People with a weak grip after a stroke, a nerve injury or muscle disease can often close a hand round a bottle but can't hold it. They need a soft robotic grip-assist glove that feels how hard they press and adds force in proportion. The buyer supplies assistive equipment to clinics. Its fitters adjust each system to the wearer and service it with hand tools.

This version is for a medium right hand, 185 mm long and 85 mm broad. The middle finger measures 45, 27 and 26 mm from knuckle to tip. Other sizes follow in similar small numbers. At least the index finger must stay bare for touch. The wrist must move freely. Use is daily, indoors and dry.

The maker is a small medical-device firm with a sewing room, a machine shop and an electronics bench. It can buy castings, mouldings, printed plastics, sheet metal, die-cut goods, springs, gears and circuit boards.

| Need | Target or limit |
|---|---|
| Volume | 300 a year |
| Added force at the pads, round a 70 mm bottle, held without end | thumb 8 N, each assisted finger 5 N |
| Open hand to fist | 1.2 s |
| Ordinary use between charges | 8 h |
| Supply | 7.4 V nominal, packs charged off the body |
| Mass | 800 g worn, 100 g of it on the hand |
| Anything on the forearm | 200 x 45 x 40 mm above its strap, travel included |
| Anything at the waist | 215 x 90 x 55 mm, on belts to 40 x 4 mm |
| Waist to forearm, arm stretched | 600 mm |
| Arm girths | forearm 205 to 245 mm, upper arm 310 to 370 mm |
| Emergency release | one pull of 20 N, under full grip, electronics dead |
| Nickel release at the skin | 0.5 µg/cm² a week |
| Factory cost | €2,000, tooling €10,000 in all |

The designer's answer:

**1. Which digits get help**

A bottle needs the thumb and something opposite it. I drive the thumb, middle and ring fingers, and leave the index and little fingers bare. The drives sit 21 mm apart, so a fourth would widen the 80 mm waist unit to 101 mm, over the limit of 90.

**2. Where the motors ride**

Three suitable motors weigh 3 x 46.3 = 139 g, so they can't sit on the hand. Three drives in their frame are 73 mm wide and 33 mm high over gears and motors. That is too wide for the forearm's 45 mm, and two layers would stand 66 mm high against its 40. They go to the belt, and a 700 mm cord brings their pull to the arm.

The glove has no hinges. The wearer's bones carry the compression, and one tendon per digit bends its joints. It climbs one side of the digit, rounds the fingertip and returns down the other, so it pulls straight.

**3. How much pull reaches a fingertip**

I allow 710° of sheath bend for a finger, at a friction of 0.08. That passes e^(-0.08 x 12.4) = 37%. Two sliders at 0.92 and the palm guide at 0.93 leave 29%, so 100 N at the drive becomes 29 N.

With the second joint bent 41° round a bottle, the tendon passes 9.9 mm from the joint and the pad lies 38.7 mm ahead. The pad force is 29 x 9.9 / 38.7 = 7.4 N. The thumb needs more force, so it gets 130 N and the straight, central way through unit and connector.

**4. Making 100 N from a small motor**

- A 5 mm radius winch needs 0.5 N m. From 7.7 mN m at 80% efficiency that is 81:1, a gearhead of several stages.
- A plain screw of 4 mm and lead 2 is about 50% efficient. Even at the 1.3 A that the motor gives without end it would pull only 83 N, far from the thumb's 130.
- A 4 x 2 ball screw behind one 5.25:1 spur stage gives 2π x 7.7 mN m x 5.25 x 0.8 / 2 mm = 102 N per ampere.

The ball screw wins. A finger draws 1.0 A and the thumb 1.3 A, which is all the motor gives without end. At 8,700 rpm the nut runs 8,700 / 5.25 x 2 / 60 = 55 mm/s.

The motor lies beside its screw. In line, it would add at least 27 mm to a unit that is 192 mm long over its cord boot, and break the 215 mm limit. The 25.8 mm wheels overlap at the 21 mm pitch, so the centre wheel is turned over and the rims pass 1 mm apart.

**5. Keeping the screw straight**

The tendon pulls 6.5 mm off the screw's axis: 140 N x 6.5 mm = 910 N mm at the thumb's peak. A 22 mm bronze bush on a 5 mm ground rod takes this moment and stops the nut from turning. The three rods also tie the two 8 mm aluminium plates together, so the force loop closes in the chassis and not in the plastic case.

Two 3 x 8 x 3 ball bearings take each screw's thrust, 70 N each if they share it evenly. Makers commonly allow so small a bearing a quarter of its static rating as thrust, about 45 N, so thrust or angular-contact bearings must replace them. An acetal bush guides the far end. Between the plates, 80 mm less two 1.5 mm buffers and the 23 mm carriage and nut leaves 54 mm of stroke. A 14 mm sleeve shortens the thumb's to 40.

**6. Letting go with dead electronics**

A stop button that pays the tendons out needs power. I part the tendons instead. A connector on the forearm holds three pairs of hooked acetal sliders, and opening it frees all three digits anywhere in their stroke. One sprung lever unhooks the halves and prises them apart, with its lip 50 mm from the pivot and its heels 12 mm. The same movement breaks a wire loop that cuts power to the motor bridges.

**7. Crossing the wrist**

Sheaths carry the reaction over the wrist to a nylon support in the palm. A wrist bent fully back draws about 11 mm of sheath, and a turn of the hand 4 to 8 mm. Together that is up to 19 mm, 3 mm more than a float of 16 would follow, so the connector floats 19 mm each way in a 44 mm cradle on the forearm strap.

In the palm, a 5.4 mm block holds the sheath ends and turns the tendons toward their digits. The plate round it is 1 mm thick and follows the hand. Neoprene pads of 2 mm keep a gripped handle off the block. On the digits, non-stretch cloth saddles carry flared steel ducts. A nylon thimble spreads the pull over each fingertip.

**8. Sensing, wiring and supply**

A 10 mm force-sensing film lies under each driven pad. Six sensor wires and two for the loop run in the cord with three 2.5 mm sheaths, inside an 8 mm braided sleeve. They are laid up in four turns, so that a bend hardly draws one against the others. Two 3.7 V, 1.2 Ah packs in series store 8.9 Wh.

**9. What 300 a year allows**

There are 16 different nylon pieces. Moulds at even €3,000 each would cost €48,000 against a tooling budget of €10,000, so all are sintered from powder. That also allows undercut tracks and curved channels.

*Making*
- Cloth: laser-cut flat. Doubly curved panels are then shaped on a last.
- Chassis plates and carriages: milled. Bushes and ferrules: turned. Gears: hobbed.
- Sliders: milled acetal, which runs lightly on nylon.
- Bought: motors with encoders, ball screws, bearings, ground rods, sheaths, sensors, packs, display, contacts, bindings and eyelets.

*Assembly*
1. Build the chassis with screws, carriages, motors and gears, then close it with the anchor plate.
2. Fix ducts, thimbles, sensors and palm support into the glove, then its outer panels, cuff and strap.
3. Thread and splice the tendons, and close each connector half on its sheaths.
4. Fit chassis, cord clamp and main board in the lower shell, and close the case.
5. Home the drives and set the sheath adjusters.

*Service*
- With the belt clip off, a hatch in the unit's back admits two spanners to the adjusters, which have 6 mm of travel.
- The packs come out behind a sliding door. The connector unclips from its cradle, so the glove comes off the arm straps.

**10. Check against the brief**

The model that follows doesn't have the charge reserve that I ask for below, nor screw bearings fit for their thrust. Both hold up its release; the lever's height waits for the buyer's answer.

| Target | Verdict |
|---|---|
| Pad force round a bottle | To be tested: estimated 7 N at a finger, 9 N at the thumb. Holding it without end isn't shown: the thumb's motor has no continuous reserve, at 130 / 102 = 1.27 A of 1.3 A. Its heat in the closed case has to be worked out, and a larger motor fitted if it runs too hot |
| Force in proportion to the wearer's | Not shown: the film feels the wearer's press and the added pull together. How the controller tells them apart has to be worked out |
| Fist in 1.2 s | Not shown: 54 / 55 = 1.0 s takes 8,700 rpm, and so 911 rad/s x 7.7 mV s = 7.0 V of the 7.4 V before any load. The speed under load on low packs has to be worked out, and winding or gear ratio changed if it is below 54 / 1.2 = 45 mm/s |
| 8 h | Missed until the reserve for a last grip is worked out and the packs hold it: they allow 1.1 W on average only with nothing held back. Whether a day's use stays within that is to be tested too |
| 7.4 V, packs removable | Met: 2 x 3.7 = 7.4 V, and the packs come out for charging |
| 800 g worn | To be tested: 700 g is the aim |
| 100 g on the hand | To be tested: estimated 85 g |
| Forearm envelope | Met in wear: 188 x 39 x 36 mm with its float, as 150 + 2 x 19 = 188. Missed while the release lever is pulled, which lifts its lip to 46 mm before the halves part, and by about 7 x 50 / 12 = 29 mm more, to 75 mm, as it prises them 7 mm apart. No lower lip makes up for that, so I ask the buyer whether the lever may stand that high while it is pulled |
| Waist envelope and belt | Met: 192 x 80 x 48 mm of 215 x 90 x 55, belts to 40 x 4 |
| Reach 600 mm | Met in a straight line: about 685 mm of the 700 mm cord is free outside unit and connector. To be tested by way of the upper-arm strap's guide |
| Arm girths | Met: about 195 to 255 and 300 to 380 mm, for 205 to 245 and 310 to 370 |
| Release at 20 N | To be tested under full grip |
| Index finger bare, wrist free | Index met. Wrist to be tested: bending back and turning can add up to 11 + 8 = 19 mm of sheath, which the 19 mm of float follows with nothing to spare. If a wrist draws more, the float must grow, for which the 200 mm limit leaves 6 mm each way |
| Nickel | To be tested: eyelets are white-bronze-plated, but the ducts are stainless steel in cloth hems |
| 300 a year, €2,000 | Not costed, nor are lasts and fixtures against the €10,000 for tooling; both must be before release. Three like drives, laser-cut cloth and no moulds serve it |

Trade-offs I accept:
- About 70% of the drive's pull is lost on the way to the digit.
- With a finger nearly straight, the tendon's lever at the second joint falls to 6.5 mm and the pad force to 29 x 6.5 / 42 = 4.5 N.
- There is no brake, so holding a grip uses current, and packs that run flat would drop the bottle. The controller therefore signals and refuses a new grip while there is still charge to finish the present one. How large that reserve is has to be worked out from the measured holding current and the longest grip in daily use, and the packs must hold it on top of the 8 h.
- After an emergency release the wearer must switch the unit off, to park the sliders, before closing the connector.
- Nothing is sealed against water.

design.py (build123d, millimetres) builds the pieces and their assembly, and ends with product, the parts list, where each made piece names the folder of its shop programs. Its other words: bodies: what moves as one, the first standing still; joins: how the copies of a body hold; joints: a tree, each at 0 in the pose drawn; stops: copies that meet at the end of a range; couples: gears, screws, belts and cables; springs: their two ends; cables: drawn only; order: each copy with the way it comes from, and how far; show: about six seconds of the product at work; stands: false if it is held, hung or bolted down; mounted: what a wall, door or bench holds; slings: cloth or cord fast to two bodies; yearly: how many are made in a year; spec: the ratings, loads, sizes and flows of such a product; drives: what moves each axis; tools: tool points with their payload; harnesses: wires and cables with their ends, holds and runs, cut to length. Part 1 of 4:

FILE: design.py
"""Tendon-driven grip-assist glove with its forearm connector, cord and belt unit, worn by a jointed hand form."""
import math
from functools import cache

from build123d import *


# ---------------------------------------------------------------- glove
# Hand frame: origin on the knuckle axis, X along the first finger bones, Y toward the palm, Z toward the thumb side.
HAND = Pos(-41.5, -34, 181) * Rot(4, -7, -18)
BOTTLE_Z, BOTTLE_D, BOTTLE_H, BOTTLE_WALL, BOTTLE_AWAY = 78, 68, 209, 1.2, 165
CLOTH, CAP_CLOTH, CUFF_CLOTH, HOOK_TAPE, RIBBON, BINDING_D = 1.0, 0.5, 1.5, 1.5, 0.5, 4.0
STALL_CLOTH, PATCH, LINER, PAD_T = 0.7, 0.3, 1, 2  # finger stalls, non-stretch load patches, and the palm's liner and pads

STROKE, DRAWN = 54, 22                      # finger tendon: its travel, and how much of it is taken up round the bottle
THUMB_STROKE, THUMB_DRAWN = 40, 16.8
FINGER_RANGE, THUMB_RANGE = (90, 100, 70), (55, 80)
MIDDLE_BONES, RING_BONES, THUMB_BONES = (45, 27, 26), (42, 27, 25), (32, 29)
FINGER_TWIST, FINGER_DIP, RING_BACK = -4.5, (2, 1), 0.3
FINGER_PITCH, STRIP_W, STALL_ROOT, PALM_STRIP_ROOT = 24, 14, 5, 15
THUMB_ROOT = 21                             # from the ball of the thumb to its base joint
CREASE, TIP_DOME, TIP_REACH, CAP_SLANT = 10, 8.5, 6, 42
# Radii of the driven digits, bone by bone, and of the joint at each one's root; the fingers are as thick as the bare index finger.
FINGER_R, THUMB_R = ((9.8, 7), (9.2, 8), (7.6, 7.6)), ((9.8, 7), (9, 8))
# Sections of a finger stall: half thickness, half width, fullness of the back and of the palm side.
BASE_SECTION, MID_SECTION, TIP_SECTION = (10.8, 11.8, 2.9, 2.8), (10.2, 11.3, 2.6, 2.8), (9.2, 10.5, 2.4, 3.2)
THUMB_TIP_SECTION = (10.6, 12.7, 2.4, 3.2)
THENAR_SECTIONS = [(-32, 21, 19.5, 2, 2), (0, 17, 15, 2, 2), (14, 13, 13, 2.2, 2.2)]

# Rows along the hand: x, back y, palm y, little-finger side z, thumb side z, y of the widest line, fullness of back and palm.
GLOVE_ROWS = [
    (-104, 27, 67.5, -81, -21, 47, 2.3, 2.3), (-84, 24, 66.5, -79, -15.5, 45, 2.3, 2.4), (-68, 21.5, 65, -77, -10, 42.5, 2.3, 2.4),
    (-55, 18, 60, -74, 4, 36.5, 2.3, 2.4), (-43, 12, 53.5, -69.5, 15, 30, 2.4, 2.6), (-32, 5.5, 46.5, -64.5, 19.5, 23.5, 2.6, 2.8),
    (-22, -0.5, 40, -60, 23, 17.5, 2.8, 3), (-12, -6, 32.3, -54.5, 28.5, 12, 3, 2.85), (0, -10.4, 21, -51.4, 33.5, 5.5, 3, 2.8),
    (10, -10.5, 12.6, -50, 37, 2, 2.9, 2.9), (20, -10.5, 10, -50, 41, 0, 3, 2.7), (32, -10.5, 10, -49, 45, 0, 3, 2.8)]
FORM_ROWS = [
    (-270, 37, 92.5, -135, -61, 65, 2.2, 2.2), (-212, 33, 86, -119, -47, 60, 2.2, 2.2), (-175, 31, 79, -106, -38.5, 55.5, 2.2, 2.2), (-140, 29, 72, -94, -30, 51, 2.2, 2.2),
    (-106, 26, 64, -82, -21.5, 47, 2.3, 2.3), (-84, 23, 60, -78, -16, 43.5, 2.4, 2.3), (-68, 21, 57.5, -75, -11, 41, 2.4, 2.3),
    (-55, 19.3, 51, -71.5, -4, 36, 2.3, 2.4), (-43, 14, 44, -66.5, 5, 29, 2.3, 2.5), (-32, 7.5, 37, -61.5, 12, 22.5, 2.5, 2.6),
    (-22, 2.3, 29, -57, 18.5, 16, 2.6, 2.7), (-12, -3.5, 20, -52.5, 24.5, 9.5, 2.7, 2.8), (0, -8.5, 11.5, -49, 30, 3, 2.9, 2.9), (9, -8, 8, -46, 31, 1, 2.9, 2.9)]
# The bare fingers: x, y, z of the centre line and the radius there.
INDEX_ROWS = [(-10, 9, 15, 7), (2, 3, 23, 8.6), (14, 2, 32, 10), (27, 1, 37, 9.8), (40, 2, 40.5, 10.3), (51, 8, 39.5, 9.3), (61, 16, 36.5, 9.2), (67.5, 25, 32, 7.6)]
LITTLE_ROWS = [(-8, 8, -41, 6), (3, 2.5, -41.5, 7.7), (14, 0, -42, 7.7), (27, -0.8, -42.7, 7.6), (39, 2, -43, 8.3), (48.7, 7.5, -43, 7.2), (56.5, 14.5, -41.5, 7.2), (62, 23.5, -38, 6)]

# Seam plane between back and palm: its x runs toward the fingers, its z out of the palm.
PALM = Pos(0, 5, 0) * Rot(0, 0, -30) * Rot(-90, 0, 0) * Rot(0, 0, -8)
PALM_FROM, PALM_TO, THENAR_H = -100, 7, 27
THUMB_AT = (-47, -6)
BAND = Pos(-29, 19, 0) * Rot(0, 0, 10) * Rot(90, 0, 0.5)
MESH = PALM * Rot(0, 0, 8) * Rot(180, 0, 0)
GUSSET = MESH * Pos(-29, -48, 0) * Rot(0, 0, 38)
BAND_W, MESH_FROM, MESH_TO = 13.5, -20, 10

# Rolled panels. A wing: where it leaves the flat, the skew of that line, its side, and its rolls (inner radius, angle, flat after).
BACK = Pos(0, -10.5, 0) * Rot(90, 0, 0)
BACK_WINGS = ((10, 20, 1, ((40, 18, 1.2), (14, 72, 6))), (-22, 6, -1, ((60, 20, 1.2), (13, 70, 6))))
BACK_PATTERN = [(-9, -57, 1.5), (10, -56, 1.5), (6.5, -41, 18), (12.5, -24, 9), (19.8, -19.5, 1), (19.8, -4.8, 0.5), (16.5, -3, 3), (16.5, 3.3, 3), (19.8, 4.8, 0.5), (19.8, 20, 1),
                (13, 24, 25), (0, 34.5, 18), (-5, 42, 1.5), (-15, 38, 1.5), (-2, 23, 40), (-1, -2, 150), (-2.5, -30, 80)]
FOREARM = Pos(-80, 44, -46.3) * Rot(0, 0, -7) * Rot(0, -11, 0)
WRIST_FLAT, WRIST_BACK_R, WRIST_SIDE_R, WRIST_SWEEP, WRIST_LAND, WRIST_FLARE = 9, 36, 20, 22, 2, 5.5
THROAT = [(-31.5, 51, 2), (12, 52, 1.5), (-24, 28, 5)]  # the opening that the laces draw together
CUFF_PATTERN = [(-22, -50, 1), (25.2, -54, 1), (32, -46, 10), (31, -12, 60), (27, 14, 60), (25, 32, 20), (15, 52, 30), (8, 93, 1), (-34, 84.9, 1), *THROAT, (-12.5, 4, 30), (-16, -34, 50)]
TONGUE_AT, TONGUE_PATTERN = 40, [(-30.3, 13.7, 1), (13, 10.6, 1.5), (-25, -9.4, 1), (-29.3, -1.2, 10)]
TONGUE_WINGS = tuple((side * 0.5, 0, side, ((WRIST_SIDE_R - RIBBON, 60, 1),)) for side in (1, -1))
TAB_PATTERN = [(-25.8, 0.2, 1), (16.9, 0.3, 1), (18.7, 28, 30), (26, 41.3, 1), (-22, 36, 1)]  # from the palm's middle to the cuff's opening
STRAP_PATTERN = [(0, 0.5, 2), (4, -20, 60), (2.5, -42, 30), (-8, -62, 2), (10.5, -68, 2), (26, -44, 30), (25.5, -18, 60), (21.5, 1.5, 2)]
HOOK_PATTERN = [(-2, -2, 3), (-6.5, -22, 30), (-5, -42, 40), (-9.5, -63, 2), (11, -69, 2), (27, -46, 20), (27, -2, 4)]
TAG_PATTERN = [(6, 6.5, 0.5), (7, -1.8, 0.5), (18, -1.8, 0.5), (17, 6.5, 0.5)]
EYELETS = [(-11.5, 22), (-1.5, 25), (5, 28), (15.5, 32), (-22, 58), (-12, 59), (-4, 60), (6, 60)]
EYELET_D, EYELET_RIM, EYELET_BORE = 2.4, 3.8, 1.9
INDEX_EDGE = [(27, 24.7, -0.6), (21, 25, 0.4), (13.5, 26.8), (5, 32.5), (-0.5, 39)]
LITTLE_EDGE = [(21, -30.6, 1.6), (14.8, -30.3), (10.3, -37), (9.5, -46), (13.2, -52.5, 1.9)]
LITTLE_WEB = [(24, 4.5, -33), (27, -1, -32.6), (26, -7, -32.2)]
WINDOW_LOW, WINDOW_OVER = ((-46.5, 219, 1.4), (-41, 217, 1.4), (-35.5, 225, 1.4)), (240, 256, 273, 290, 308, 324, 338)
WINDOW_HIGH = ((-37, -23.3), (-46, -24.2), (-55, -20.7), (-63, -14.3), (-69, -9.7), (-73, -6.5))
GUSSET_L, LACE_D, THREAD_D = 36, 1, 0.4
BACK_STITCHES = [(-55, -6.5), (-30, -0.9), (-2, 0.6), (18, -0.4), (28, -4.4), (37, -11.5)]  # v, u
STRAP_STITCHES = [[(-58, -4), (-42, 3), (-20, 5), (-1, 2)], [(-62, 12.3), (-45, 22.5), (-30, 24.2), (-18, 23.6), (-0.5, 20.2)]]
CUFF_STITCHES, HOOK_STITCHES = [(-48, -19), (-34, -14.3), (-15, -12), (3, -11.3), (15, -15.3), (26, -20)], [(-60, -7.5), (-42, -4), (-22, -4.6), (-4, -0.7)]
TAG_HEM, PORE_D, PORE_DEPTH, PORE_PITCH, PORE_ROWS, PORE_ANGLES = 4.5, 0.7, 0.4, 1.8, 5, range(213, 337, 3)
WEB_PATTERN = [(13, -4.8, 1), (19.6, -4.5, 1), (19.6, 4.5, 1), (13, 4.8, 1)]
PALM_GUSSET, PALM_GUSSETS = (12, 10), {"ring": (15, 11.2, 8), "middle": (13.8, 11.7, 11)}  # x and y in the stall, and the slope
SIDE_WEB = Pos(27.3, 0, -27.1) * Rot(0, 90, 0)
SIDE_WEB_WINGS = tuple((side * 2, 0, side, ((7, 90, 12),)) for side in (1, -1))
SIDE_WEB_PATTERN = [(-3, -23, 1), (3, -23, 1), (3, 10, 1), (-3, 10, 1)]

# Tendon ways inside the glove
FINGERS, DIGITS = ("middle", "ring"), ("ring", "middle", "thumb")
LANES = {"ring": -1, "middle": 1, "thumb": 0}  # the thumb needs the most pull, and has the straight way through unit and connector
BONE_NECK, BONE_PLAY = 3.8, 0.2
TENDON_D, SHEATH_D, SHEATH_BORE, FERRULE_D, FERRULE_L, CORD_D, SLEEVE_T, LAY = 0.6, 2.5, 1.5, 3.4, 6, 8, 0.5, 1.9
LAY_TURNS = 4                               # sheaths and wires are laid up like a rope, so that no bend of the cord draws one against the others
YOKE_L, YOKE_PLAY, THIMBLE_T, THIMBLE_WRAP, LEDGE_T, POST_D, TIP_LOOP_Y, SENSOR_D, SENSOR_T = 10, 0.05, 0.8, 50, 0.9, 2, 3.2, 10, 0.4
BASE_SADDLE_L, MID_SADDLE_L, SADDLE_R, SADDLE_WRAP, HEM_ANGLE, HEM_L = 12, 7, 8, 38, 177, 5
DUCT_D, DUCT_BORE, FLARE_R, FLARE_ANGLE, FLARE_ROOM = 1.2, 0.8, 1, 60, 2.5
SUPPORT_T, SUPPORT_WRAP, CHANNEL_D, GUIDE_TUBE_D, STITCH_HOLE = 1, 6, 2.1, 1.9, 1.5
LINER_FROM, LINER_TO, LINER_H = -90, -8, 22
SUPPORT_PATTERN = [(-14, -45, 1), (-14, 23, 6), (-32, 34, 30), (-52, 42, 40), (-82, 45, 10), (-82, 18, 10), (-46.5, 10.5, 20), (-35.5, -3.5, 6), (-35.5, -14, 4), (-25, -19, 5), (-25, -45, 1)]
SUPPORT_STITCHES = [(-77.5, 23), (-77.5, 39.5), (-66, 17.5), (-66, 40.5), (-54, 39), (-43, 35.5), (-33, 31), (-23, 25), (-19.5, -19)]
WING_STITCHES = (-22, -17)
# The anchor block on the palm support: its x runs toward the fingers, and the tendons lie in its plane z = 0.
ANCHOR_BLOCK, BLOCK_H, BLOCK_EDGE, BLOCK_FRONT = Pos(-22, 0, 11.3) * Rot(0, 10.5, 0), 5.4, 1.5, 9
BLOCK_PATTERN = [(BLOCK_FRONT, -14, 3), (BLOCK_FRONT, 18, 3), (-6, 20, 4), (-23.4, 6.8, 2), (-7, -14, 10)]
SHEATH_ENDS, LEAD_TUNNEL = {"thumb": (-16.4, 2.7, -52), "middle": (-1.3, -4.3, -45), "ring": (0, 14, -16)}, (BLOCK_FRONT - 2, 3, -28)  # x, y and heading
BLOCK_STITCHES = [(-9, -6), (-6.5, -9.5), (-3, -11), (1, -11.3), (-9, 8.3), (-5.5, 5.7), (-2, 3), (6, -4), (6, -1), (6, 7.8), (3, 9), (2, 16.7), (5.5, 16.2)]  # tacked right through, to liner and suede
SEAT_DEPTHS = {"thumb": 8.5, "middle": 23, "ring": 14}
BEND_R, ELBOW_R, TURNS, ELBOW_D, TRUMPET_R, TRUMPET_ANGLE = 12, 5, {"thumb": 105, "middle": 35, "ring": 12}, 6.4, 2.5, 50
PADS = {"palm": (-28, -8, -17, 24), "heel": (-72, -28.2, 11, 40)}  # from and to, along and across the palm
LEAD_TACKS = {"heel": (-66, 35, 14.9, -22), "ball": (-61, 17, 14.9, -65)}  # x, y, z and heading
LEAD_D, LEAD_SLEEVE_D, LEAD_SLEEVE_L, BUNDLE_D, BUNDLE_SLEEVE_D = 1.1, 1.5, 3, 1.7, 2.1
PALM_WAY, PALM_FAN = [(-96, 45.5, 10.8), (-78, 34, 15.3), (-58, 24.5, 15.4)], {"thumb": -3, "middle": 0, "ring": 3}
TAIL_HOLE, TAIL_HOLE_D, TAIL_BOW = (-13, 25), 10.5, (-86, 2, 3.5)

# ---------------------------------------------------------------- connector
# Its frame: X toward the hand, Z away from the arm, origin in the middle of the mating faces.
CONNECTOR_AHEAD, CONNECTOR_ROUND = 22, 135  # from the forearm strap's middle, and round the arm from its thumb side
CONN_W, HALF_H, HALF_L, NOSE_L, CONN_R, CONN_FLOOR, LID_Z = 30, 8.6, 42, 22, 2.5, 1.4, 5.8
THRUST_PLAY, THRUST_LAND, THRUST_RELIEF, CONN_PLAY, TOE_L = 0.1, 1.5, 1.4, 0.5, 2
TRACK_PITCH, TRACK_W, SLOT_W, TRACK_Z, MOUTH_Z, MOUTH_L, CORD_BITE = 5.6, 4.5, 2.8, 3.6, 2.8, 5, 0.25
SLIDER_TAIL, SLIDER_NOSE, TOOTH_L, TOOTH_OUT, TOOTH_LEAD, SLIDE_PLAY, TRACK_PLAY, OVERRUN = 8, 10, 4, 1.3, 0.3, 0.25, 0.2, 1.5
TENDON_PIN_D, TENDON_PIN_L, TENDON_PIN_X, TENDON_PIN_HOLE, FORK_W, FORK_TO = 2, 4, -3.5, 1.95, 1.5, -1.5
MOUTH_RECESS, MOUTH_RECESS_DEPTH = (18, 11, 4), 0.8
SIDE_Y, CHANNEL_W, CONTACT_L = 11.2, 4.2, 12
RETURN_ROOM, RETURN_D, RETURN_WIRE, RETURN_COILS, RETURN_FREE = 22, 4, 0.3, 52, 112  # 1 N on a parked slider, 2.4 N in a fist
LATCH_X, LATCH_L, CHEEK_T, BAR_L, BAR_T, LATCH_PIN_D, LATCH_PIN_L = 37, 50, 3, 26, 2.8, 2, 8
LIP_RISE, LIP_DEPTH, GUARD_GAP, GUARD_L = 13, 14, 24, 24  # room for a fingertip under the latch's lip
HOOK_GRIP, KEEPER_H, HEEL_AT, HEEL_R, LUG_AT, LUG_D, LATCH_FREE = 1.7, 3, (12, 0.8), 2, (2.6, -5), 3.6, 12
RIB_D, RIB_FROM, RIB_TO, RIB_ZS = 1.2, -15, -2.5, (1.2, -1.2, -3.6)  # grip ribs on both flanks
LATCH_SPRING_L, LATCH_SPRING_FREE, LATCH_SPRING_D, LATCH_WIRE, LATCH_COILS = 21, 29, 4, 0.6, 21  # 11 N each: 3 N at the bar to unhook
LID_SCREWS, LID_SINK = [(-59.5, -9), (-59.5, 9), (-28, -SIDE_Y)], 1.8
PEGS, PEG_D, PEG_H = [(11.5, -SIDE_Y), (11.5, SIDE_Y)], 3.6, 2.5
TRACKS = {digit: -lane * TRACK_PITCH for digit, lane in LANES.items()}  # each on the side where its sheath leaves the sleeve
TRACK_FROM, TRACK_TO = -STROKE / 2 - SLIDER_TAIL - TRACK_PLAY, STROKE / 2 + SLIDER_NOSE + OVERRUN
ROOF_FROM = TRACK_FROM + SLIDER_TAIL + SLIDER_NOSE + 2 * SLIDE_PLAY
SEAT_X = TRACK_FROM - 3
FAN_X = SEAT_X - FERRULE_L - 1.5
CHEEK_Y = CONN_W / 2 + SLIDE_PLAY
LEDGE_Z = HALF_H + HEEL_AT[1] * math.cos(math.radians(LATCH_FREE)) - HEEL_AT[0] * math.sin(math.radians(LATCH_FREE)) - HEEL_R
LATCH_SPRING_X = LATCH_X + LUG_AT[0] - LUG_D / 2 - LATCH_SPRING_L

# The connector floats along the arm in its cradle and follows the sheaths: a wrist bent fully back draws 11 of them, a turn of the hand 4 to 8, and both together 19.
# The cradle is short enough for its runners to end on the glove half's housing.
FLOAT, CRADLE_L, CRADLE_R, CRADLE_T, CRADLE_LIFT, CRADLE_PLAY, CLAW_L, CLAW_T = 19, 44, 32, 1.5, 3, 0.3, 8, 2.2
RUNNER_Z, RUNNER_H, RUNNER_OUT, RUNNER_STOP = 4.5, 2.2, 1.8, 2.5
BARB_ARM_L, BARB_ARM_W, BARB_W, BARB_GRIP = 18, 10, 4, 1.1
CRADLE_FROM, CRADLE_TO = -CONNECTOR_AHEAD - CRADLE_L / 2, CRADLE_L / 2 - CONNECTOR_AHEAD
BARB_X, CRADLE_STITCH_YS = CRADLE_TO - CLAW_L - BARB_ARM_L, (-16, -9, 9, 16)

# Arm straps
STRAP_T, FOREARM_LIFT, FOREARM_W, UPPER_LIFT, UPPER_W = 2, 3, 60, 20, 40
CLOSURE_SEAM, FOREARM_CLOSURE_L, UPPER_CLOSURE_L = 15, 95, 115  # with 20 of hook engaged: forearms of 195 to 255, upper arms of 302 to 382
FOREARM_STRAP = Pos(-226, 60.7, -86.6) * Rot(0, 0, -7) * Rot(0, -16, 0)

# ---------------------------------------------------------------- belt unit
CLIP_LIP = 8                                # how far the clip's flared lip stands off the case
UNIT = Pos(-190, -55, CLIP_LIP) * Rot(0, 0, -90)
UNIT_L, UNIT_W, UNIT_H, UNIT_R, UNIT_EDGE, WALL, FLOOR_Z, LIP_H = 170, 80, 40, 12, 4, 2.2, 9, 1.5
SCREW_Z, DRIVE_PITCH, MOTOR_OFF, ROD_OFF, TENDON_OFF = 16.5, 21, (9, 12), (9.5, -2), 6.5
DRIVES = {digit: lane * DRIVE_PITCH - 2.5 for digit, lane in LANES.items()}
SPLIT_Z = SCREW_Z + TENDON_OFF
MOTOR_PLATE_X, ANCHOR_X, PLATE_T, PLATE_SCREW_Y, PLATE_TAP = -64, 24, 8, (-31, 24), 5.3
PLATE_FROM, PLATE_CORNERS = -34, ((37, 34), (32.5, 26.5))
LEAD, SCREW_D, JOURNAL_D, NUT_D, NUT_L, NUT_THREAD, NUT_PITCH, CARRIAGE_T = 2, 4, 3, 10, 16, 8, 0.75, 7
CORD_TENDON_D, KNOT_D, KNOT_DEPTH, TENDON_HOLE = 0.8, 2.4, 4, 1  # the cord's tendon is a single strand, and takes the drive's whole pull
BEARING_D, BEARING_SEAT, BEARING_W, BUSH_D, BUSH_L, BUSH_STEP = 8, 8.02, 3, 5, 6.5, 3.5
ROD_D, ROD_BORE, ROD_SEAT, ROD_TAP, ROD_SINK, BUFFER_D, BUFFER_T, THREAD_END, CHASSIS_SEAT = 5, 5.02, 3, 7, 2.7, 9, 1.5, 5, 2.3
GUIDE_BUSH_D, GUIDE_BUSH_L, GUIDE_PLAY, GUIDE_PRESS, STOP_BORE, STOP_SPIGOT = 7, 22, 0.03, 0.03, 4.6, 1.5
ADJUSTER_D, ADJUSTER_L, ADJUSTER_HEAD, ADJUSTER_OUT, LOCK_NUT_T = 4, 11, 6, 5, 2  # drawn in the middle of its 6 of travel
MOTOR_D, MOTOR_L, MOTOR_PILOT, MOTOR_PCD, MOTOR_FLANGE, MOTOR_SHAFT_D, MOTOR_FLAT = 16, 46, 6, 12, 4, 2, 0.8
MODULE, PINION_TEETH, WHEEL_TEETH, SHIFT, BACKLASH = 0.4, 12, 63, 0.3, 0.04
PINION_W, WHEEL_W, WHEEL_L, WHEEL_BOSS, HUB_D, BOSS_D, SET_SCREW_Z, SHAFT_FLAT = 7, 3, 8, 0.5, 9, 4.6, 5.5, 1.2
CASE_SCREWS = [(x, y) for x in (-77, 77) for y in (-32, 32)]
CELL, CELL_Y, CELL_Z, CELL_XS, BAY_PLAY, DOOR_T = (37, 65, 5.5), -30, 1.9, (-36.2, 4.2), 0.35, 1.6
CONTACT_XS = [x - 8 for x in CELL_XS]
CELL_KEY, CONTACT_REACH, CELL_PAD, PAD_SQUEEZE = 5, 0.6, (20, 4, 2), 0.6  # a cut corner lets a pack in one way only; foam presses it onto the contacts
BELT_FROM, BELT_TO, BELT_DEPTH, CLIP_TIP, CLIP_HEEL, CLIP_W, CLIP_T, BARB_GAP = 32.5, 73.5, 4.4, 23.5, 82, 30, 2.4, 1  # for belts to 40 x 4
CLIP_SCREWS, CLIP_SEAT = [(77, y) for y in (-10, 0, 10)], 4
CLAMP_FROM, CLAMP_TO, CLAMP_W, CLAMP_T, CLAMP_SCREWS = 75, 80.5, 21, 2, [(77.75, y) for y in (-7.8, 7.8)]
CORD_EYELET_L, CORD_EYELET_T, CORD_EYELET_RIM = 8, 0.3, 10
HATCH_X, HATCH, HATCH_T, HATCH_SINK, HATCH_LEDGE, HATCH_SCREWS = 45, (25.5, 66.5), 3, 1.8, 2, [(53, y) for y in (-29, 29)]
PCB_T, MAIN_BOARD, MAIN_Z, MAIN_HOLES = 1.6, (6, 60, 37.5), 27.5, [(x, y) for x in (12, 56) for y in (-34.7, 34.7)]
PANEL_BOARD, PANEL_Z, PANEL_HOLES = (19, 61, 29), 32.8, [(x, y) for x in (22.5, 55) for y in (-25.5, 25.5)]
PANEL_T, KEYS, KEY_D, LAMPS, DISPLAY_AT, DISPLAY = 1.6, [(43, y) for y in (-18, -6, 6, 18)], 7, [(31, -20), (31, 20)], (28, 0), (11.5, 30, 1.5)
DISPLAY_TAPE, FLEX_W, FLEX_T, FLEX_LAND = (10, 20, 1), 9, 0.1, 8  # the display's flex tail is folded under it and soldered to the board
SWITCH_W, SWITCH_H, PLUNGER_D, PLUNGER_H, KEY_TRAVEL, KEY_PLAY, PCB_R, PCB_HOLE = 5.2, 1.5, 2, 1, 0.25, 0.4, 2, 2.5
MOTOR_SOCKETS, BATTERY_SOCKET, SENSOR_SOCKET, PANEL_SOCKETS = (-9, 7.5, 24), -24, -4, (-16, 8)  # their places along the boards' edges
SOCKET_PEGS, SOCKET_PEG_D = [(9.1, BATTERY_SOCKET + y) for y in (-3.75, 3.75)], 1.7  # of the battery socket


# ================================================================ shapes shared by the cloth pieces
def blend(rows, x):
    """The row at x, on curves that pass through the given rows and never overshoot them."""
    k = max(0, min(len(rows) - 2, sum(r[0] <= x for r in rows) - 1))
    rate = lambda i: [(q - p) / (rows[i + 1][0] - rows[i][0]) for p, q in zip(rows[i], rows[i + 1])]
    slope = lambda i: [2 * p * q / (p + q) if p * q > 0 else 0 for p, q in zip(rate(max(i - 1, 0)), rate(min(i, len(rows) - 2)))]
    h = rows[k + 1][0] - rows[k][0]
    t = (x - rows[k][0]) / h
    return [(1 + 2 * t) * (1 - t) ** 2 * a + t * (1 - t) ** 2 * h * p + t * t * (3 - 2 * t) * b + t * t * (t - 1) * h * q
            for a, b, p, q in zip(rows[k], rows[k + 1], slope(k), slope(k + 1))]


def steps(start, end, count):
    return [start + (end - start) * i / count for i in range(count + 1)]


def sin(angle):
    return math.sin(math.radians(angle))


def cos(angle):
    return math.cos(math.radians(angle))


def point(place, *xyz):
    return (place * Pos(*xyz)).position


def way(place, *xyz):
    return (point(place, *xyz) - place.position).normalized()


def on_row(row, angle):
    """A point of a row's outline: 0 is the thumb side, 90 the palm, 270 the back."""
    x, y0, y1, z0, z1, mid, n_back, n_palm = row
    deep, n = (y1 - mid, n_palm) if sin(angle) > 0 else (mid - y0, n_back)
    r = (abs(cos(angle)) ** n + abs(sin(angle)) ** n) ** (-1 / n)
    return Vector(x, mid + deep * r * sin(angle), (z0 + z1) / 2 + (z1 - z0) / 2 * r * cos(angle))


def outline(row, count=24, seam=45):
    return [on_row(row, seam + 360 * i / count) for i in range(count)]


def oval(thick, wide, n_back=2, n_palm=2, x=0, grow=0, size=1):
    thick, wide = (thick + grow) * size, (wide + grow) * size
    return outline((x, -thick, thick, -wide, wide, 0, n_back, n_palm), seam=90)


def loop(points):
    return Wire([Edge.make_spline(points, periodic=True, parameters=list(range(len(points) + 1)))])


def lofted(rings):
    return Solid.make_loft([loop(ring) for ring in rings])


def on_glove(x, angle, grow=0, rows=GLOVE_ROWS):
    """A point that lies grow outside the glove's body, or outside the hand in it."""
    at = lambda dx, da: on_row(blend(rows, x + dx), angle + da)
    return at(0, 0) + (at(1, 0) - at(-1, 0)).cross(at(0, 2) - at(0, -2)).normalized() * grow


def grown(rows, grow, past):
    """A body between cuff and knuckles, grown or shrunk by a layer of cloth."""
    xs = steps(GLOVE_ROWS[0][0] + 2 - past, rows[-1][0] - 2 + past, 22)
    rings = [[on_glove(x, 135 + 10 * i, grow, rows) for i in range(36)] for x in xs]
    for k in (0, -1):
        rings[k] = [Vector(xs[k], p.Y, p.Z) for p in rings[k]]
    return lofted(rings)


@cache
def glove_body(grow=0, past=0):
    return grown(GLOVE_ROWS, grow, past)


@cache
def hand_body(grow=0, past=0):
    return grown(FORM_ROWS, grow, past)


def thumb_root(grow=0, past=0):
    return lofted([oval(r, r, x=x, grow=grow) for x, r in ((-25, 7), (-13, 9), (-1, 8), (11, 6.5), (THUMB_ROOT - 5 + past, BONE_NECK))])


def bent(ranges, drawn, stroke):
    return [full * drawn / stroke for full in ranges]


def joints_along(lengths, angles):
    """Frames along a digit, X along each bone and Z the joint's axis."""
    frames = [Location()]
    for length, angle in zip(lengths, angles):
        frames.append(frames[-1] * Pos(length, 0, 0) * Rot(0, 0, angle))
    return frames


# A stall's centre line: the lengths between its creases, and the angles there.
FINGER_LINE = ((*MIDDLE_BONES[:2], MIDDLE_BONES[2] - TIP_REACH), (*bent(FINGER_RANGE, DRAWN, STROKE)[1:], 0))
THUMB_LINE = ((THUMB_ROOT, THUMB_BONES[0], THUMB_BONES[1] - TIP_REACH), (*bent(THUMB_RANGE, THUMB_DRAWN, THUMB_STROKE), 0))


def stall_rows(line):
    first, second, last = (sum(line[0][:k]) for k in (1, 2, 3))
    root, middle = (THENAR_SECTIONS, BASE_SECTION) if line == THUMB_LINE else ([(STALL_ROOT - 10, *BASE_SECTION), (first - CREASE, *BASE_SECTION)], MID_SECTION)
    tip = THUMB_TIP_SECTION if line == THUMB_LINE else TIP_SECTION
    return [*root, (first + CREASE, *middle), (second - CREASE, *middle), (second + CREASE, *tip), (last, *tip)]


def along(line, s):
    """The frame at s along a stall's centre line, which is rounded over each crease."""
    frames, starts = joints_along(*line), [sum(line[0][:k]) for k in range(3)]
    for k in (1, 2):
        if abs(s - starts[k]) < CREASE:
            t = (s - starts[k] + CREASE) / (2 * CREASE)
            before, after = way(frames[k - 1], 1, 0, 0), way(frames[k], 1, 0, 0)
            heading = before * (1 - t) + after * t
            return Pos(frames[k].position + (after * t * t - before * (1 - t) ** 2) * CREASE) * Rot(0, 0, math.degrees(math.atan2(heading.Y, heading.X)))
    k = max(0, sum(start <= s for start in starts) - 1)
    return frames[k] * Pos(s - starts[k], 0, 0)


def dome(section, grow, high=TIP_DOME):
    return [oval(*section, (high + grow) * sin(a), grow, cos(a)) for a in (20, 38, 55, 70, 82)]


@cache
def stall_body(line, grow=0, past=0):
    rows = stall_rows(line)
    rings = [[point(along(line, s), p) for p in oval(*blend(rows, s)[1:], grow=grow)] for s in steps(rows[0][0] + 1 - past, rows[-1][0], 22)]
    return lofted(rings + [[point(along(line, rows[-1][0]), p) for p in ring] for ring in dome(rows[-1][1:], grow)])


@cache
def tip_body(section, grow, length, high=TIP_DOME):
    """The straight end of a stall, about the centre of its dome."""
    return lofted([oval(*section, x, grow) for x in steps(-length, 0, round(length / 3.5))] + dome(section, grow, high))


def rolled(rolls, thick, run, high):
    """Across and up from a wing's line, after run of flat pattern, high above the inner face."""
    across = up = turned = 0
    for radius, angle, flat in rolls:
        part = min(angle, math.degrees(run / (radius + thick / 2)))
        across += radius * (sin(turned + part) - sin(turned))
        up += radius * (cos(turned + part) - cos(turned))
        turned, run = turned + part, max(0, run - math.radians(part) * (radius + thick / 2))
        part = min(run, flat)
        across, up, run = across + part * cos(turned), up - part * sin(turned), run - part
    return across + run * cos(turned) + high * sin(turned), up - run * sin(turned) + high * cos(turned)


def wing_plane(wing):
    start, skew, side, _ = wing
    return Plane((0, start, 0), x_dir=(-side * sin(skew), side * cos(skew), 0), z_dir=(side * cos(skew), side * sin(skew), 0))


def on_panel(wings, thick, u, v, high=0):
    """Where the point u, v of a flat pattern lies on the rolled panel."""
    for wing in wings:
        flat = wing_plane(wing).to_local_coords(Vector(u, v, 0))
        if flat.X > 0:
            return wing_plane(wing).from_local_coords((*rolled(wing[3], thick, flat.X, high), flat.Z))
    return Vector(u, v, high)


def square_to(wings, thick, u, v):
    foot = on_panel(wings, thick, u, v)
    return Plane(foot, z_dir=on_panel(wings, thick, u, v, 1) - foot).location


def corner_arcs(corners):
    """Start, middle and end of the arc at each corner (u, v, radius)."""
    ends = []
    for before, (u, v, radius), after in zip(corners[-1:] + corners[:-1], corners, corners[1:] + corners[:1]):
        corner = Vector(u, v)
        a, b = (Vector(before[:2]) - corner).normalized(), (Vector(after[:2]) - corner).normalized()
        half = a.get_angle(b) / 2
        back = radius * cos(half) / sin(half)
        ends.append((corner + a * back, corner + (a + b).normalized() * radius * (1 / sin(half) - 1), corner + b * back))
    return ends


def pattern(corners):
    """A flat outline with rounded corners."""
    ends = corner_arcs(corners)
    with BuildLine(mode=Mode.PRIVATE) as edge:
        for arc, following in zip(ends, ends[1:] + ends[:1]):
            ThreePointArc(*arc)
            Line(arc[2], following[0])
    return Face(edge.wire())


def rolled_band(wings, thick, reach):
    """Cloth rolled over both wings, reach to each side of the middle."""
    parts = []
    for wing in wings:
        run, edges = 0, [Edge.make_line((0, 0), (0, thick))]
        for radius, angle, flat in wing[3]:
            arc = math.radians(angle) * (radius + thick / 2)
            for high in (0, thick):
                start, middle, end, land = (rolled(wing[3], thick, run + d, high) for d in (0, arc / 2, arc, arc + flat))
                edges += [Edge.make_three_point_arc(start, middle, end), Edge.make_line(end, land)]
            run += arc + flat
        edges.append(Edge.make_line(rolled(wing[3], thick, run, 0), rolled(wing[3], thick, run, thick)))
        plane = wing_plane(wing)
        leaf = Solid.extrude(plane.offset(-reach) * Face(Wire(edges)), plane.z_dir * 2 * reach)
        closes = sum(roll[1] for roll in wing[3]) == 180
        parts.append(leaf.split(Plane((0, wing[2] * 0.02, 0), z_dir=(0, wing[2], 0))) if closes else leaf)
    middle = Wire.make_polygon([wing_plane(wing).from_local_coords((0, 0, end)) for wing in wings for end in (-reach, reach)])
    return Solid.extrude(Face(middle), (0, 0, thick)).fuse(*parts)


def unrolled(rolls, thick):
    return sum(math.radians(angle) * (radius + thick / 2) + flat for radius, angle, flat in rolls)


def oblong(width, length, radius):
    return [(u * width / 2, v * length / 2, radius) for u, v in ((-1, -1), (1, -1), (1, 1), (-1, 1))]


def panel(wings, thick, corners, reach=44):
    """A flat pattern, rolled."""
    blank = rolled_band(wings, thick, reach)
    flat, knife = pattern(corners), []
    for edge in flat.edges():
        spots = [edge @ t for t in steps(0, 1, max(5, round(edge.length / 1.5)))]
        rails = [Edge.make_spline([on_panel(wings, thick, p.X, p.Y, high) for p in spots], parameters=list(range(len(spots)))) for high in (-0.5, thick + 0.5)]
        knife.append(Face.make_surface_from_curves(*rails))
    seed = on_panel(wings, thick, flat.center().X, flat.center().Y, thick / 2)
    return next(s for part in blank.split(Shell(knife), Keep.ALL) for s in part.solids() if s.is_inside(seed))


def wrist_wings(lift=0, flare=WRIST_FLARE):
    """The oval of the wrist, lift outside the skin, from the middle of its back round both sides."""
    back, flank = WRIST_BACK_R + lift, WRIST_SIDE_R + lift
    rolls = ((back, WRIST_SWEEP, WRIST_LAND), (flank, 180 - 2 * WRIST_SWEEP, WRIST_LAND), (back, WRIST_SWEEP, WRIST_FLAT))
    return tuple((side * WRIST_FLAT / 2, side * flare, side, rolls) for side in (1, -1))


WRIST_HALF = WRIST_BACK_R * (1 - cos(WRIST_SWEEP)) + WRIST_LAND * sin(WRIST_SWEEP) + WRIST_SIDE_R * cos(WRIST_SWEEP)


def wrist(lift=0, axis=FOREARM):
    return axis * Pos(0, -WRIST_HALF - lift, 0) * Rot(90, 0, 0)


def between(x0, x1, y0, y1, z0, z1, mode=Mode.ADD):
    """A block between limits, in the part that is being built."""
    with Locations((x0, y0, z0)):
        Box(x1 - x0, y1 - y0, z1 - z0, align=Align.MIN, mode=mode)


def skin(outers, inners, frame, *limits):
    """Cloth between outer and inner bodies, trimmed square in the given frame."""
    with BuildPart() as cloth:
        for body in outers:
            add(frame.inverse() * body)
        between(*limits, mode=Mode.INTERSECT)
        for body in inners:
            add(frame.inverse() * body, mode=Mode.SUBTRACT)
    return cloth.solids().sort_by(Axis.Z)


# ================================================================ glove
FAR = 200
THUMB = PALM * Pos(*THUMB_AT, THENAR_H) * Plane(x_dir=(0, 0, 1), z_dir=(0, 1, 0), origin=(0, 0, 0)).location
STALLS = {"middle": Pos(0, 0, FINGER_PITCH / 2) * Rot(FINGER_TWIST, FINGER_DIP[0], 0), "ring": Pos(0, -RING_BACK, -FINGER_PITCH / 2) * Rot(FINGER_TWIST, FINGER_DIP[1], 0), "thumb": THUMB}
BONES = {"middle": MIDDLE_BONES, "ring": RING_BONES, "thumb": THUMB_BONES}
LINES = {"middle": FINGER_LINE, "ring": FINGER_LINE, "thumb": THUMB_LINE}
RADII = {"middle": FINGER_R, "ring": FINGER_R, "thumb": THUMB_R}
TIP_SECTIONS = {"middle": TIP_SECTION, "ring": TIP_SECTION, "thumb": THUMB_TIP_SECTION}
TIPS = {digit: STALLS[digit] * joints_along(*LINES[digit])[-1] for digit in STALLS}
FINGER_TIP = joints_along(*FINGER_LINE)[-1]
CHORD = sum(FINGER_LINE[1]) / 2
FINGER_BACK = Pos(STALL_ROOT, -BASE_SECTION[0], 0) * Rot(0, 0, CHORD) * Rot(90, 0, 0)
FINGER_PALM = Pos(PALM_STRIP_ROOT, BASE_SECTION[0], 0) * Rot(-90, 0, 0)
THIMBLE = Rot(0, 90, 0)
CAP = Rot(0, 0, -CAP_SLANT) * THIMBLE


def stall_skin(line, frame, *limits):
    return skin([stall_body(line)], [stall_body(line, -STALL_CLOTH, 1)], frame, *limits)[-1]


def make_back_panel():
    # The fork's two prongs are panels of their own, lapped at the finger roots
    with BuildPart() as back:
        add(panel(BACK_WINGS, CLOTH, BACK_PATTERN))
    return back.part


def make_finger_back():
    length = point(FINGER_BACK.inverse() * FINGER_TIP, 0, -TIP_SECTION[0], 0).X
    return stall_skin(FINGER_LINE, FINGER_BACK, 0, length, -STRIP_W / 2, STRIP_W / 2, -3, FAR)


def make_finger_palm():
    length = point(FINGER_PALM.inverse() * FINGER_TIP, TIP_DOME / 2, 0, 0).X
    return stall_skin(FINGER_LINE, FINGER_PALM, 0, length, -STRIP_W / 2, STRIP_W / 2, -5, FAR)


def make_upper_side_wall():
    return stall_skin(FINGER_LINE, Location(), STALL_ROOT, FAR, -FAR, FAR, STRIP_W / 2, FAR)


def make_lower_side_wall():
    with BuildPart() as wall:
        add(make_upper_side_wall())
        mirror(about=Plane.XZ, mode=Mode.REPLACE)
    return wall.part


def make_upper_thumb_panel():
    length = joints_along(*THUMB_LINE)[-1].position.X + 6  # it ends under the tip cap
    return stall_skin(THUMB_LINE, Location(), 0, length, -FAR, FAR, 0.02, FAR)


def make_lower_thumb_panel():
    with BuildPart() as half:
        add(make_upper_thumb_panel())
        mirror(about=Plane.XZ, mode=Mode.REPLACE)
    return half.part


def cap(section):
    # A piece of its own, seamed to the stall
    return skin([tip_body(section, CAP_CLOTH, 13)], [tip_body(section, 0, 14)], CAP, -FAR, FAR, -FAR, FAR, 0.2, FAR)[-1]


def make_tip_cap():
    return cap(TIP_SECTION)


def make_thumb_cap():
    return cap(THUMB_TIP_SECTION)


def make_palm_panel():
    # Suede printed with silicone for grip, with the ball of the thumb
    thenar = lambda grow, past: THUMB * stall_body(THUMB_LINE, grow, past)
    return skin([glove_body(), thenar(0, 0)], [glove_body(-CLOTH, 1), thenar(-CLOTH, 1)], PALM, PALM_FROM, PALM_TO, -FAR, FAR, 0, THENAR_H)[-1]


def make_mesh_insert():
    spots = [[point(MESH.inverse(), on_plane(BAND, 0, BAND_W + (row + 0.5) * PORE_PITCH, a + 1.5 * (row % 2), grow)) for grow in (0, 1)] for row in range(PORE_ROWS) for a in PORE_ANGLES]
    with BuildPart() as mesh:
        add(skin([glove_body()], [glove_body(-CLOTH, 1)], MESH, MESH_FROM, MESH_TO, -FAR, FAR, 0, FAR)[-1])
        with Locations(*(Plane(foot, z_dir=top - foot) for foot, top in spots if foot.X < MESH_TO - 2 * PORE_PITCH)):
            Cylinder(PORE_D / 2, 2 * PORE_DEPTH, mode=Mode.SUBTRACT)
    return mesh.part


def make_cross_band():
    # Its two edges run parallel
    return skin([glove_body(CLOTH, -1)], [glove_body()], BAND, 0, BAND_W, -FAR, FAR, 0, FAR)[-1]


def make_side_gusset():
    return skin([glove_body()], [glove_body(-CLOTH, 1)], GUSSET, -GUSSET_L, 0, -FAR, 0, 0, FAR)[-1]


def make_cuff():
    with BuildPart() as cuff:
        add(panel(wrist_wings(), CUFF_CLOTH, CUFF_PATTERN))
        with Locations(*(square_to(wrist_wings(), CUFF_CLOTH, *spot) for spot in EYELETS)):
            Cylinder(EYELET_D / 2, 4 * CUFF_CLOTH, mode=Mode.SUBTRACT)
    return cuff.part


def make_cuff_tongue():
    with BuildPart() as tongue:
        add(panel(TONGUE_WINGS, RIBBON, TONGUE_PATTERN))
    return tongue.part


def make_cuff_tab():
    # The cuff opens under the strap, whose root is sewn to this piece
    with BuildPart() as tab:
        add(panel(wrist_wings(), CUFF_CLOTH, TAB_PATTERN))
        with Locations(square_to(wrist_wings(), CUFF_CLOTH, *TAIL_HOLE)):
            Cylinder(TAIL_HOLE_D / 2, 4 * CUFF_CLOTH, mode=Mode.SUBTRACT)
    return tab.part


STRAP_LIFT = CUFF_CLOTH + HOOK_TAPE


def make_hook_tape():
    with BuildPart() as tape:
        add(panel(wrist_wings(CUFF_CLOTH), HOOK_TAPE, HOOK_PATTERN))
    return tape.part


def make_wrist_strap():
    with BuildPart() as strap:
        add(panel(wrist_wings(STRAP_LIFT), CLOTH, STRAP_PATTERN))
    return strap.part


def make_pull_tag():
    with BuildPart() as tag:
        extrude(pattern(TAG_PATTERN), RIBBON, dir=(0, 0, 1))
    return tag.part


def make_eyelet():
    with BuildPart() as eyelet:
        Cylinder(EYELET_D / 2, CUFF_CLOTH, align=(Align.CENTER, Align.CENTER, Align.MIN))
        with Locations((0, 0, -0.1), (0, 0, CUFF_CLOTH + 0.1)):
            Cylinder(EYELET_RIM / 2, 0.2)
        with Locations((0, 0, CUFF_CLOTH + 0.35)):
            Cone(EYELET_RIM / 2, EYELET_D / 2 + 0.2, 0.3)
        Hole(EYELET_BORE / 2)
    return eyelet.part


def on_plane(frame, axis, level, angle, grow):
    """Where the glove's surface, at that angle round the hand, meets a plane of the frame."""
    low, high = GLOVE_ROWS[0][0], GLOVE_ROWS[-1][0]
    for _ in range(16):
        x = (low + high) / 2
        low, high = (x, high) if tuple(point(frame.inverse(), on_glove(x, angle, grow)))[axis] < level else (low, x)
    return on_glove(x, angle, grow)


def binding(points):
    """Tape folded over an edge into a round bead."""
    path = Edge.make_spline(points)
    with BuildPart() as bead:
        with BuildSketch(Plane(path @ 0, z_dir=path % 0)):
            Circle(BINDING_D / 2)
        sweep(path=path)
    return bead.part


def on_back(u, v, high=CLOTH):
    return point(BACK, on_panel(BACK_WINGS, CLOTH, u, v, high))


def make_index_binding():
    return binding([*(on_back(*spot) for spot in INDEX_EDGE), *(on_plane(PALM, 0, PALM_TO + 1, a, 0.5) for a in (12, 27, 42))])


def make_little_binding():
    return binding([*map(Vector, LITTLE_WEB), *(on_back(*spot) for spot in LITTLE_EDGE), on_plane(PALM, 0, PALM_TO + 1.8, 160, 0.8)])


def make_window_binding():
    over_back = [on_plane(BAND, 0, -1.4, a, 1.4) for a in WINDOW_OVER]
    round_thumb = [point(PALM, *spot, -1.7) for spot in WINDOW_HIGH]
    return binding([*(on_glove(*spot) for spot in WINDOW_LOW), *over_back, *round_thumb])


def make_web_gusset():
    with BuildPart() as web:
        extrude(pattern(WEB_PATTERN), RIBBON, dir=(0, 0, 1))
    return web.part


def make_palm_gusset():
    # It joins a finger's palm strip to the palm
    with BuildPart() as gusset:
        extrude(pattern(oblong(*PALM_GUSSET, 1)), RIBBON, dir=(0, 0, 1))
    return gusset.part


def make_side_web():
    with BuildPart() as web:
        add(panel(SIDE_WEB_WINGS, CLOTH, SIDE_WEB_PATTERN))
    return web.part


# ================================================================ inside the glove
def along_x(spots, d, x0, x1, mode=Mode.ADD):
    """Round bosses or holes along X at the given y, z."""
    with BuildSketch(Plane.YZ.offset(x0), mode=Mode.PRIVATE) as rounds:
        with Locations(*spots):
            Circle(d / 2)
    extrude(rounds.sketch, x1 - x0, mode=mode)


def along_z(spots, d, z0, z1, mode=Mode.ADD):
    with BuildSketch(Plane.XY.offset(z0), mode=Mode.PRIVATE) as rounds:
        with Locations(*spots):
            Circle(d / 2)
    extrude(rounds.sketch, z1 - z0, mode=mode)


def along_y(spots, d, y0, y1, mode=Mode.ADD):
    with BuildSketch(Plane.XZ.offset(-y1), mode=Mode.PRIVATE) as rounds:
        with Locations(*spots):
            Circle(d / 2)
    extrude(rounds.sketch, y1 - y0, mode=mode)


def saddle_bore(section):
    """Half the clear height and width in a saddle: 19.6 x 21.6 at the first bone, 18.4 x 20.6 at the second."""
    return [half - STALL_CLOTH - PATCH for half in section[:2]]


def saddle_wings(section):
    high, wide = saddle_bore(section)
    rolls = ((SADDLE_R, 90, 2 * (high - SADDLE_R)), (SADDLE_R, SADDLE_WRAP, 2 * PATCH), (DUCT_D / 2, HEM_ANGLE, HEM_L))
    return tuple((side * (wide - SADDLE_R), 0, side, rolls) for side in (1, -1))


def saddle_pattern(section, length):
    start, _, _, rolls = saddle_wings(section)[0]
    return oblong(length, 2 * (start + unrolled(rolls, PATCH)), 0.5)


def over_bone(section, length):
    return Pos(length / 2, -saddle_bore(section)[0], 0) * Rot(90, 0, 0)


def duct_at(section, side):
    """The y and z of a hem's middle, on the palm side of the joints."""
    wings = saddle_wings(section)
    hem = on_panel(wings, PATCH, 0, side * (wings[0][0] + unrolled(wings[0][3][:2], PATCH)), -DUCT_D / 2)
    return tuple(point(over_bone(section, 0), hem))[1:]


def saddle(section, length):
    """A soft band of non-stretch cloth over the back of a finger bone, open to the palm. Each end is folded round a duct, and its return is bonded and bar-tacked."""
    with BuildPart() as band:
        add(rolled_band(saddle_wings(section), PATCH, length / 2))
    return band.part


def make_base_saddle():
    return saddle(BASE_SECTION, BASE_SADDLE_L)


def make_middle_saddle():
    return saddle(MID_SECTION, MID_SADDLE_L)


def flared_duct(length):
    """A polished tubular rivet whose trumpets stand out at both ends of a hem: they keep it in, and the tendon runs over their radius."""
    centre = Vector(DUCT_BORE / 2 + FLARE_R, 0)
    with BuildPart() as duct:
        with BuildSketch(Plane.XZ):
            with BuildLine():
                for end, side in ((0, -1), (length, 1)):
                    lips = [[centre + Vector(-r * cos(a), end + side * r * sin(a)) for a in steps(0, FLARE_ANGLE, 2)] for r in (FLARE_R, centre.X - DUCT_D / 2)]
                    for lip in lips:
                        ThreePointArc(*lip)
                    Line(lips[0][2], lips[1][2])
                for d in (DUCT_BORE, DUCT_D):
                    Line((d / 2, 0), (d / 2, length))
            make_face()
        revolve()
    return duct.part


def pad_y(section):
    return section[0] - STALL_CLOTH - SENSOR_T - PATCH


def fingertip(digit):
    """The x of its centre in the stall's end, and the radius over its yoke."""
    r = RADII[digit][-1][0]
    return TIP_REACH - r, r + YOKE_PLAY + PATCH


def loop_r(digit):
    return math.sqrt((fingertip(digit)[1] + THIMBLE_T + DUCT_D / 2) ** 2 - TIP_LOOP_Y ** 2)


def yoke_body(digit, grow, length):
    x, r = fingertip(digit)
    with BuildPart(mode=Mode.PRIVATE) as last:
        with BuildSketch(Plane.XZ):
            with BuildLine():
                Polyline((x + r + grow, 0), (-length, 0), (-length, r + grow), (x, r + grow))
                RadiusArc((x, r + grow), (x + r + grow, 0), r + grow)
            make_face()
        revolve(axis=Axis.X)
        between(-FAR, FAR, pad_y(TIP_SECTIONS[digit]) + grow, FAR, -FAR, FAR, Mode.SUBTRACT)
    return last.part

def yoke_pattern(digit):
    """Two lobes, for nail and pad, that meet at the nose; with seam allowance."""
    x, r = fingertip(digit)
    half, lobe = math.pi * r / 2 + 2, YOKE_L + x + math.pi * r / 2
    side = [(half, -lobe, 1), (half, YOKE_L + x - lobe, 6), (2, 0, 1), (half, lobe - YOKE_L - x, 6), (half, lobe, 1)]
    return side + [(-u, -v, radius) for u, v, radius in side]


def cloth_yoke(digit):
    """A cap of non-stretch cloth that lines the thimble and carries the sensor: 15.3 inside on a finger, 18.1 on the thumb."""
    return skin([yoke_body(digit, 0, YOKE_L + 3)], [yoke_body(digit, -PATCH, YOKE_L + 4)], THIMBLE, -FAR, FAR, -FAR, FAR, -YOKE_L, FAR)[-1]


def make_tip_yoke():
    return cloth_yoke("middle")


def make_thumb_yoke():
    return cloth_yoke("thumb")


def horseshoe(digit, section):
    """Leads a section along both flanks of a fingertip and round its nose, in the part that is being built."""
    x = fingertip(digit)[0]
    axis, face = Axis((x, 0, 0), (0, 1, 0)), Plane.YZ.offset(x) * section.face()
    revolve(face, axis, 180)
    for turn in (0, 180):
        extrude(face.rotate(axis, turn), YOKE_L + x, dir=(-1, 0, 0))


def thimble(digit):
    """A stiff shell that leaves nail and pad free and spreads the tendon's pull over the whole nose. A ledge carries the duct, and the tendon leaves over two round posts."""
    r, ledge = fingertip(digit)[1], TIP_LOOP_Y + DUCT_D / 2
    with BuildSketch() as wall:
        Circle(r + THIMBLE_T)
        Polygon((0, 0), *((side * FAR * sin(THIMBLE_WRAP), FAR * cos(THIMBLE_WRAP)) for side in (1, -1)), align=None, mode=Mode.INTERSECT)
        with Locations((ledge, r / 2)):
            Rectangle(LEDGE_T, loop_r(digit) - r / 2, align=Align.MIN)
        Circle(r, mode=Mode.SUBTRACT)
    with BuildPart() as shell:
        horseshoe(digit, wall.sketch)
        for sides in flanks(r * cos(THIMBLE_WRAP), loop_r(digit) + TENDON_D / 2):
            along_z([(-YOKE_L, ledge + POST_D / 2 + YOKE_PLAY)], POST_D, *sides)
        along_x([(0, 0)], 2 * r, -YOKE_L - POST_D, POST_D - YOKE_L, Mode.SUBTRACT)
        along_z([(x - YOKE_L, y) for x in (2.5, 6) for y in (0.5, -3)], STITCH_HOLE, -FAR, FAR, Mode.SUBTRACT)
    return shell.part


def make_tip_thimble():
    return thimble("middle")


def make_thumb_thimble():
    return thimble("thumb")


def tip_duct(digit):
    """PTFE tube round the nose of a thimble. The tendon doesn't run in it: both strands are pulled alike."""
    with BuildSketch() as wall:
        with Locations((TIP_LOOP_Y, loop_r(digit))):
            Circle(DUCT_D / 2)
            Circle(DUCT_BORE / 2, mode=Mode.SUBTRACT)
    with BuildPart() as duct:
        horseshoe(digit, wall.sketch)
    return duct.part


def make_force_sensor():
    with BuildPart() as sensor:
        along_z([(0, 0)], SENSOR_D, 0, SENSOR_T)
    return sensor.part


def bend(start, radius, angle):
    """Where a channel that runs along the z of start ends, after a bend toward its x."""
    return start * Pos(radius, 0, 0) * Rot(0, angle, 0) * Pos(-radius, 0, 0)


# A seat's z points back along its sheath. From the seat a finger's channel bends in the block's plane and runs on to the front; the thumb's turns up through an elbow.
SEATS = {digit: ANCHOR_BLOCK * Pos(x, y, 0) * Rot(0, 0, heading) * Rot(0, -90, 0) for digit, (x, y, heading) in SHEATH_ENDS.items()}
TUNNEL = ANCHOR_BLOCK * Pos(*LEAD_TUNNEL[:2]) * Rot(0, 0, LEAD_TUNNEL[2])
BENDS = {digit: (seat * Rot(180, 0, 0) * Rot(0, 0, -90), BEND_R, TURNS[digit]) if digit in FINGERS else (seat * Rot(180, 0, 0), ELBOW_R, TURNS[digit]) for digit, seat in SEATS.items()}


def channel_mouth(digit):
    end = bend(*BENDS[digit])
    in_block = ANCHOR_BLOCK.inverse() * end
    return end * Pos(0, 0, (BLOCK_FRONT - in_block.position.X) / way(in_block, 0, 0, 1).X if digit in FINGERS else 1)


def make_palm_liner():
    """Spacer knit between the skin and the palm support."""
    return skin([hand_body(LINER), THUMB * thumb_root(LINER)], [hand_body(0, 1), THUMB * thumb_root(0, 1)], PALM, LINER_FROM, LINER_TO, -FAR, FAR, 0, LINER_H)[-1]


def pad(name):
    """Faced neoprene inside the suede, so that a handle bears on neither the anchor block nor the sheaths."""
    return skin([glove_body(-CLOTH, 1)], [glove_body(-CLOTH - PAD_T, 2)], PALM, *PADS[name], 0, FAR)[-1]


def make_palm_pad():
    return pad("palm")


def make_heel_pad():
    return pad("heel")


def make_palm_support():
    """A thin, bendable plate that ends behind the palm's crease. One smooth block in the hollow of the hand holds the three seats and their channels, and the tendons' pull closes within it."""
    with BuildPart() as block:
        extrude(Pos(0, 0, BLOCK_H / 2) * pattern(BLOCK_PATTERN), 2 * BLOCK_H, dir=(0, 0, -1))
        fillet(block.edges().group_by(Axis.Z)[-1], BLOCK_EDGE)
    with BuildPart() as trumpet:
        with BuildSketch(Plane.XZ):
            with BuildLine():
                lip = [(CHANNEL_D / 2 + TRUMPET_R * (1 - cos(a)), TRUMPET_R * (sin(a) - sin(TRUMPET_ANGLE))) for a in steps(5, TRUMPET_ANGLE + 10, 2)]
                ThreePointArc(*lip)
                Polyline(lip[2], (lip[2][0], 1), (0, 1), (0, lip[0][1]), lip[0])
            make_face()
        revolve()
    with BuildPart() as support:
        add(skin([hand_body(LINER + SUPPORT_T, -1)], [], PALM, LINER_FROM, LINER_TO, -FAR, FAR, -SUPPORT_WRAP, FAR)[-1])
        extrude(pattern(SUPPORT_PATTERN), 40, both=True, mode=Mode.INTERSECT)
        add(ANCHOR_BLOCK * block.part)
        with Locations(channel_mouth("thumb")):
            Cone(ELBOW_D / 2 + 0.8, ELBOW_D / 2 - 0.3, ELBOW_R + 1, align=(Align.CENTER, Align.CENTER, Align.MAX))
        for body in (hand_body(LINER), THUMB * thumb_root(LINER - PATCH)):
            add(PALM.inverse() * body, mode=Mode.SUBTRACT)
        along_z(SUPPORT_STITCHES, STITCH_HOLE, 0, THENAR_H, Mode.SUBTRACT)
        with Locations(*(ANCHOR_BLOCK * Pos(*spot) for spot in BLOCK_STITCHES)):
            Cylinder(STITCH_HOLE / 2, 2 * BLOCK_H, mode=Mode.SUBTRACT)
        along_y([(x, -SUPPORT_WRAP / 2) for x in WING_STITCHES], STITCH_HOLE, -FAR, 0, Mode.SUBTRACT)
        for digit, (start, radius, angle) in BENDS.items():
            with Locations(SEATS[digit]):
                Cylinder((FERRULE_D + SLIDE_PLAY) / 2, SEAT_DEPTHS[digit], align=(Align.CENTER, Align.CENTER, Align.MIN), mode=Mode.SUBTRACT)
            with BuildPart(mode=Mode.SUBTRACT):
                bore = Face(Wire.make_circle(CHANNEL_D / 2))
                revolve(start * bore, Axis(point(start, radius, 0, 0), way(start, 0, 1, 0)), angle)
                extrude(bend(start, radius, angle) * bore, BLOCK_FRONT)
            add(channel_mouth(digit) * trumpet.part, mode=Mode.SUBTRACT)
        with Locations(TUNNEL * Rot(0, 90, 0)):
            Cylinder(CHANNEL_D / 2, 50, mode=Mode.SUBTRACT)
    return support.part


def make_ferrule():
    """The cap that is crimped on a sheath's end."""
    with BuildPart() as ferrule:
        along_z([(0, 0)], FERRULE_D, 0, FERRULE_L)
        chamfer(ferrule.edges().filter_by(GeomType.CIRCLE).sort_by(Axis.Z)[0], 0.2)
        along_z([(0, 0)], SHEATH_D + 0.1, 1, FERRULE_L, Mode.SUBTRACT)
        along_z([(0, 0)], SHEATH_BORE, 0, 1, Mode.SUBTRACT)
    return ferrule.part


def finger_frames(rows):
    path = Edge.make_spline([Vector(row[:3]) for row in rows], parameters=list(range(len(rows))))
    runs = [0]
    for a, b in zip(rows, rows[1:]):
        runs.append(runs[-1] + math.dist(a[:3], b[:3]))
    girth = [(run / runs[-1], row[3]) for run, row in zip(runs, rows)]
    return [(Plane(path @ t, x_dir=path % t, z_dir=(path % t).cross(Vector(0, 0, 1).cross(path % t))).location, blend(girth, t)[1]) for t in steps(0, 1, 22)]


def bare_finger(rows):
    frames = finger_frames(rows)
    tip, r = frames[-1]
    rings = [[point(frame, p) for p in oval(radius, radius)] for frame, radius in frames]
    return lofted(rings + [[point(tip, p) for p in oval(r, r, x=1.2 * r * sin(a), size=cos(a))] for a in (24, 44, 62, 80)])
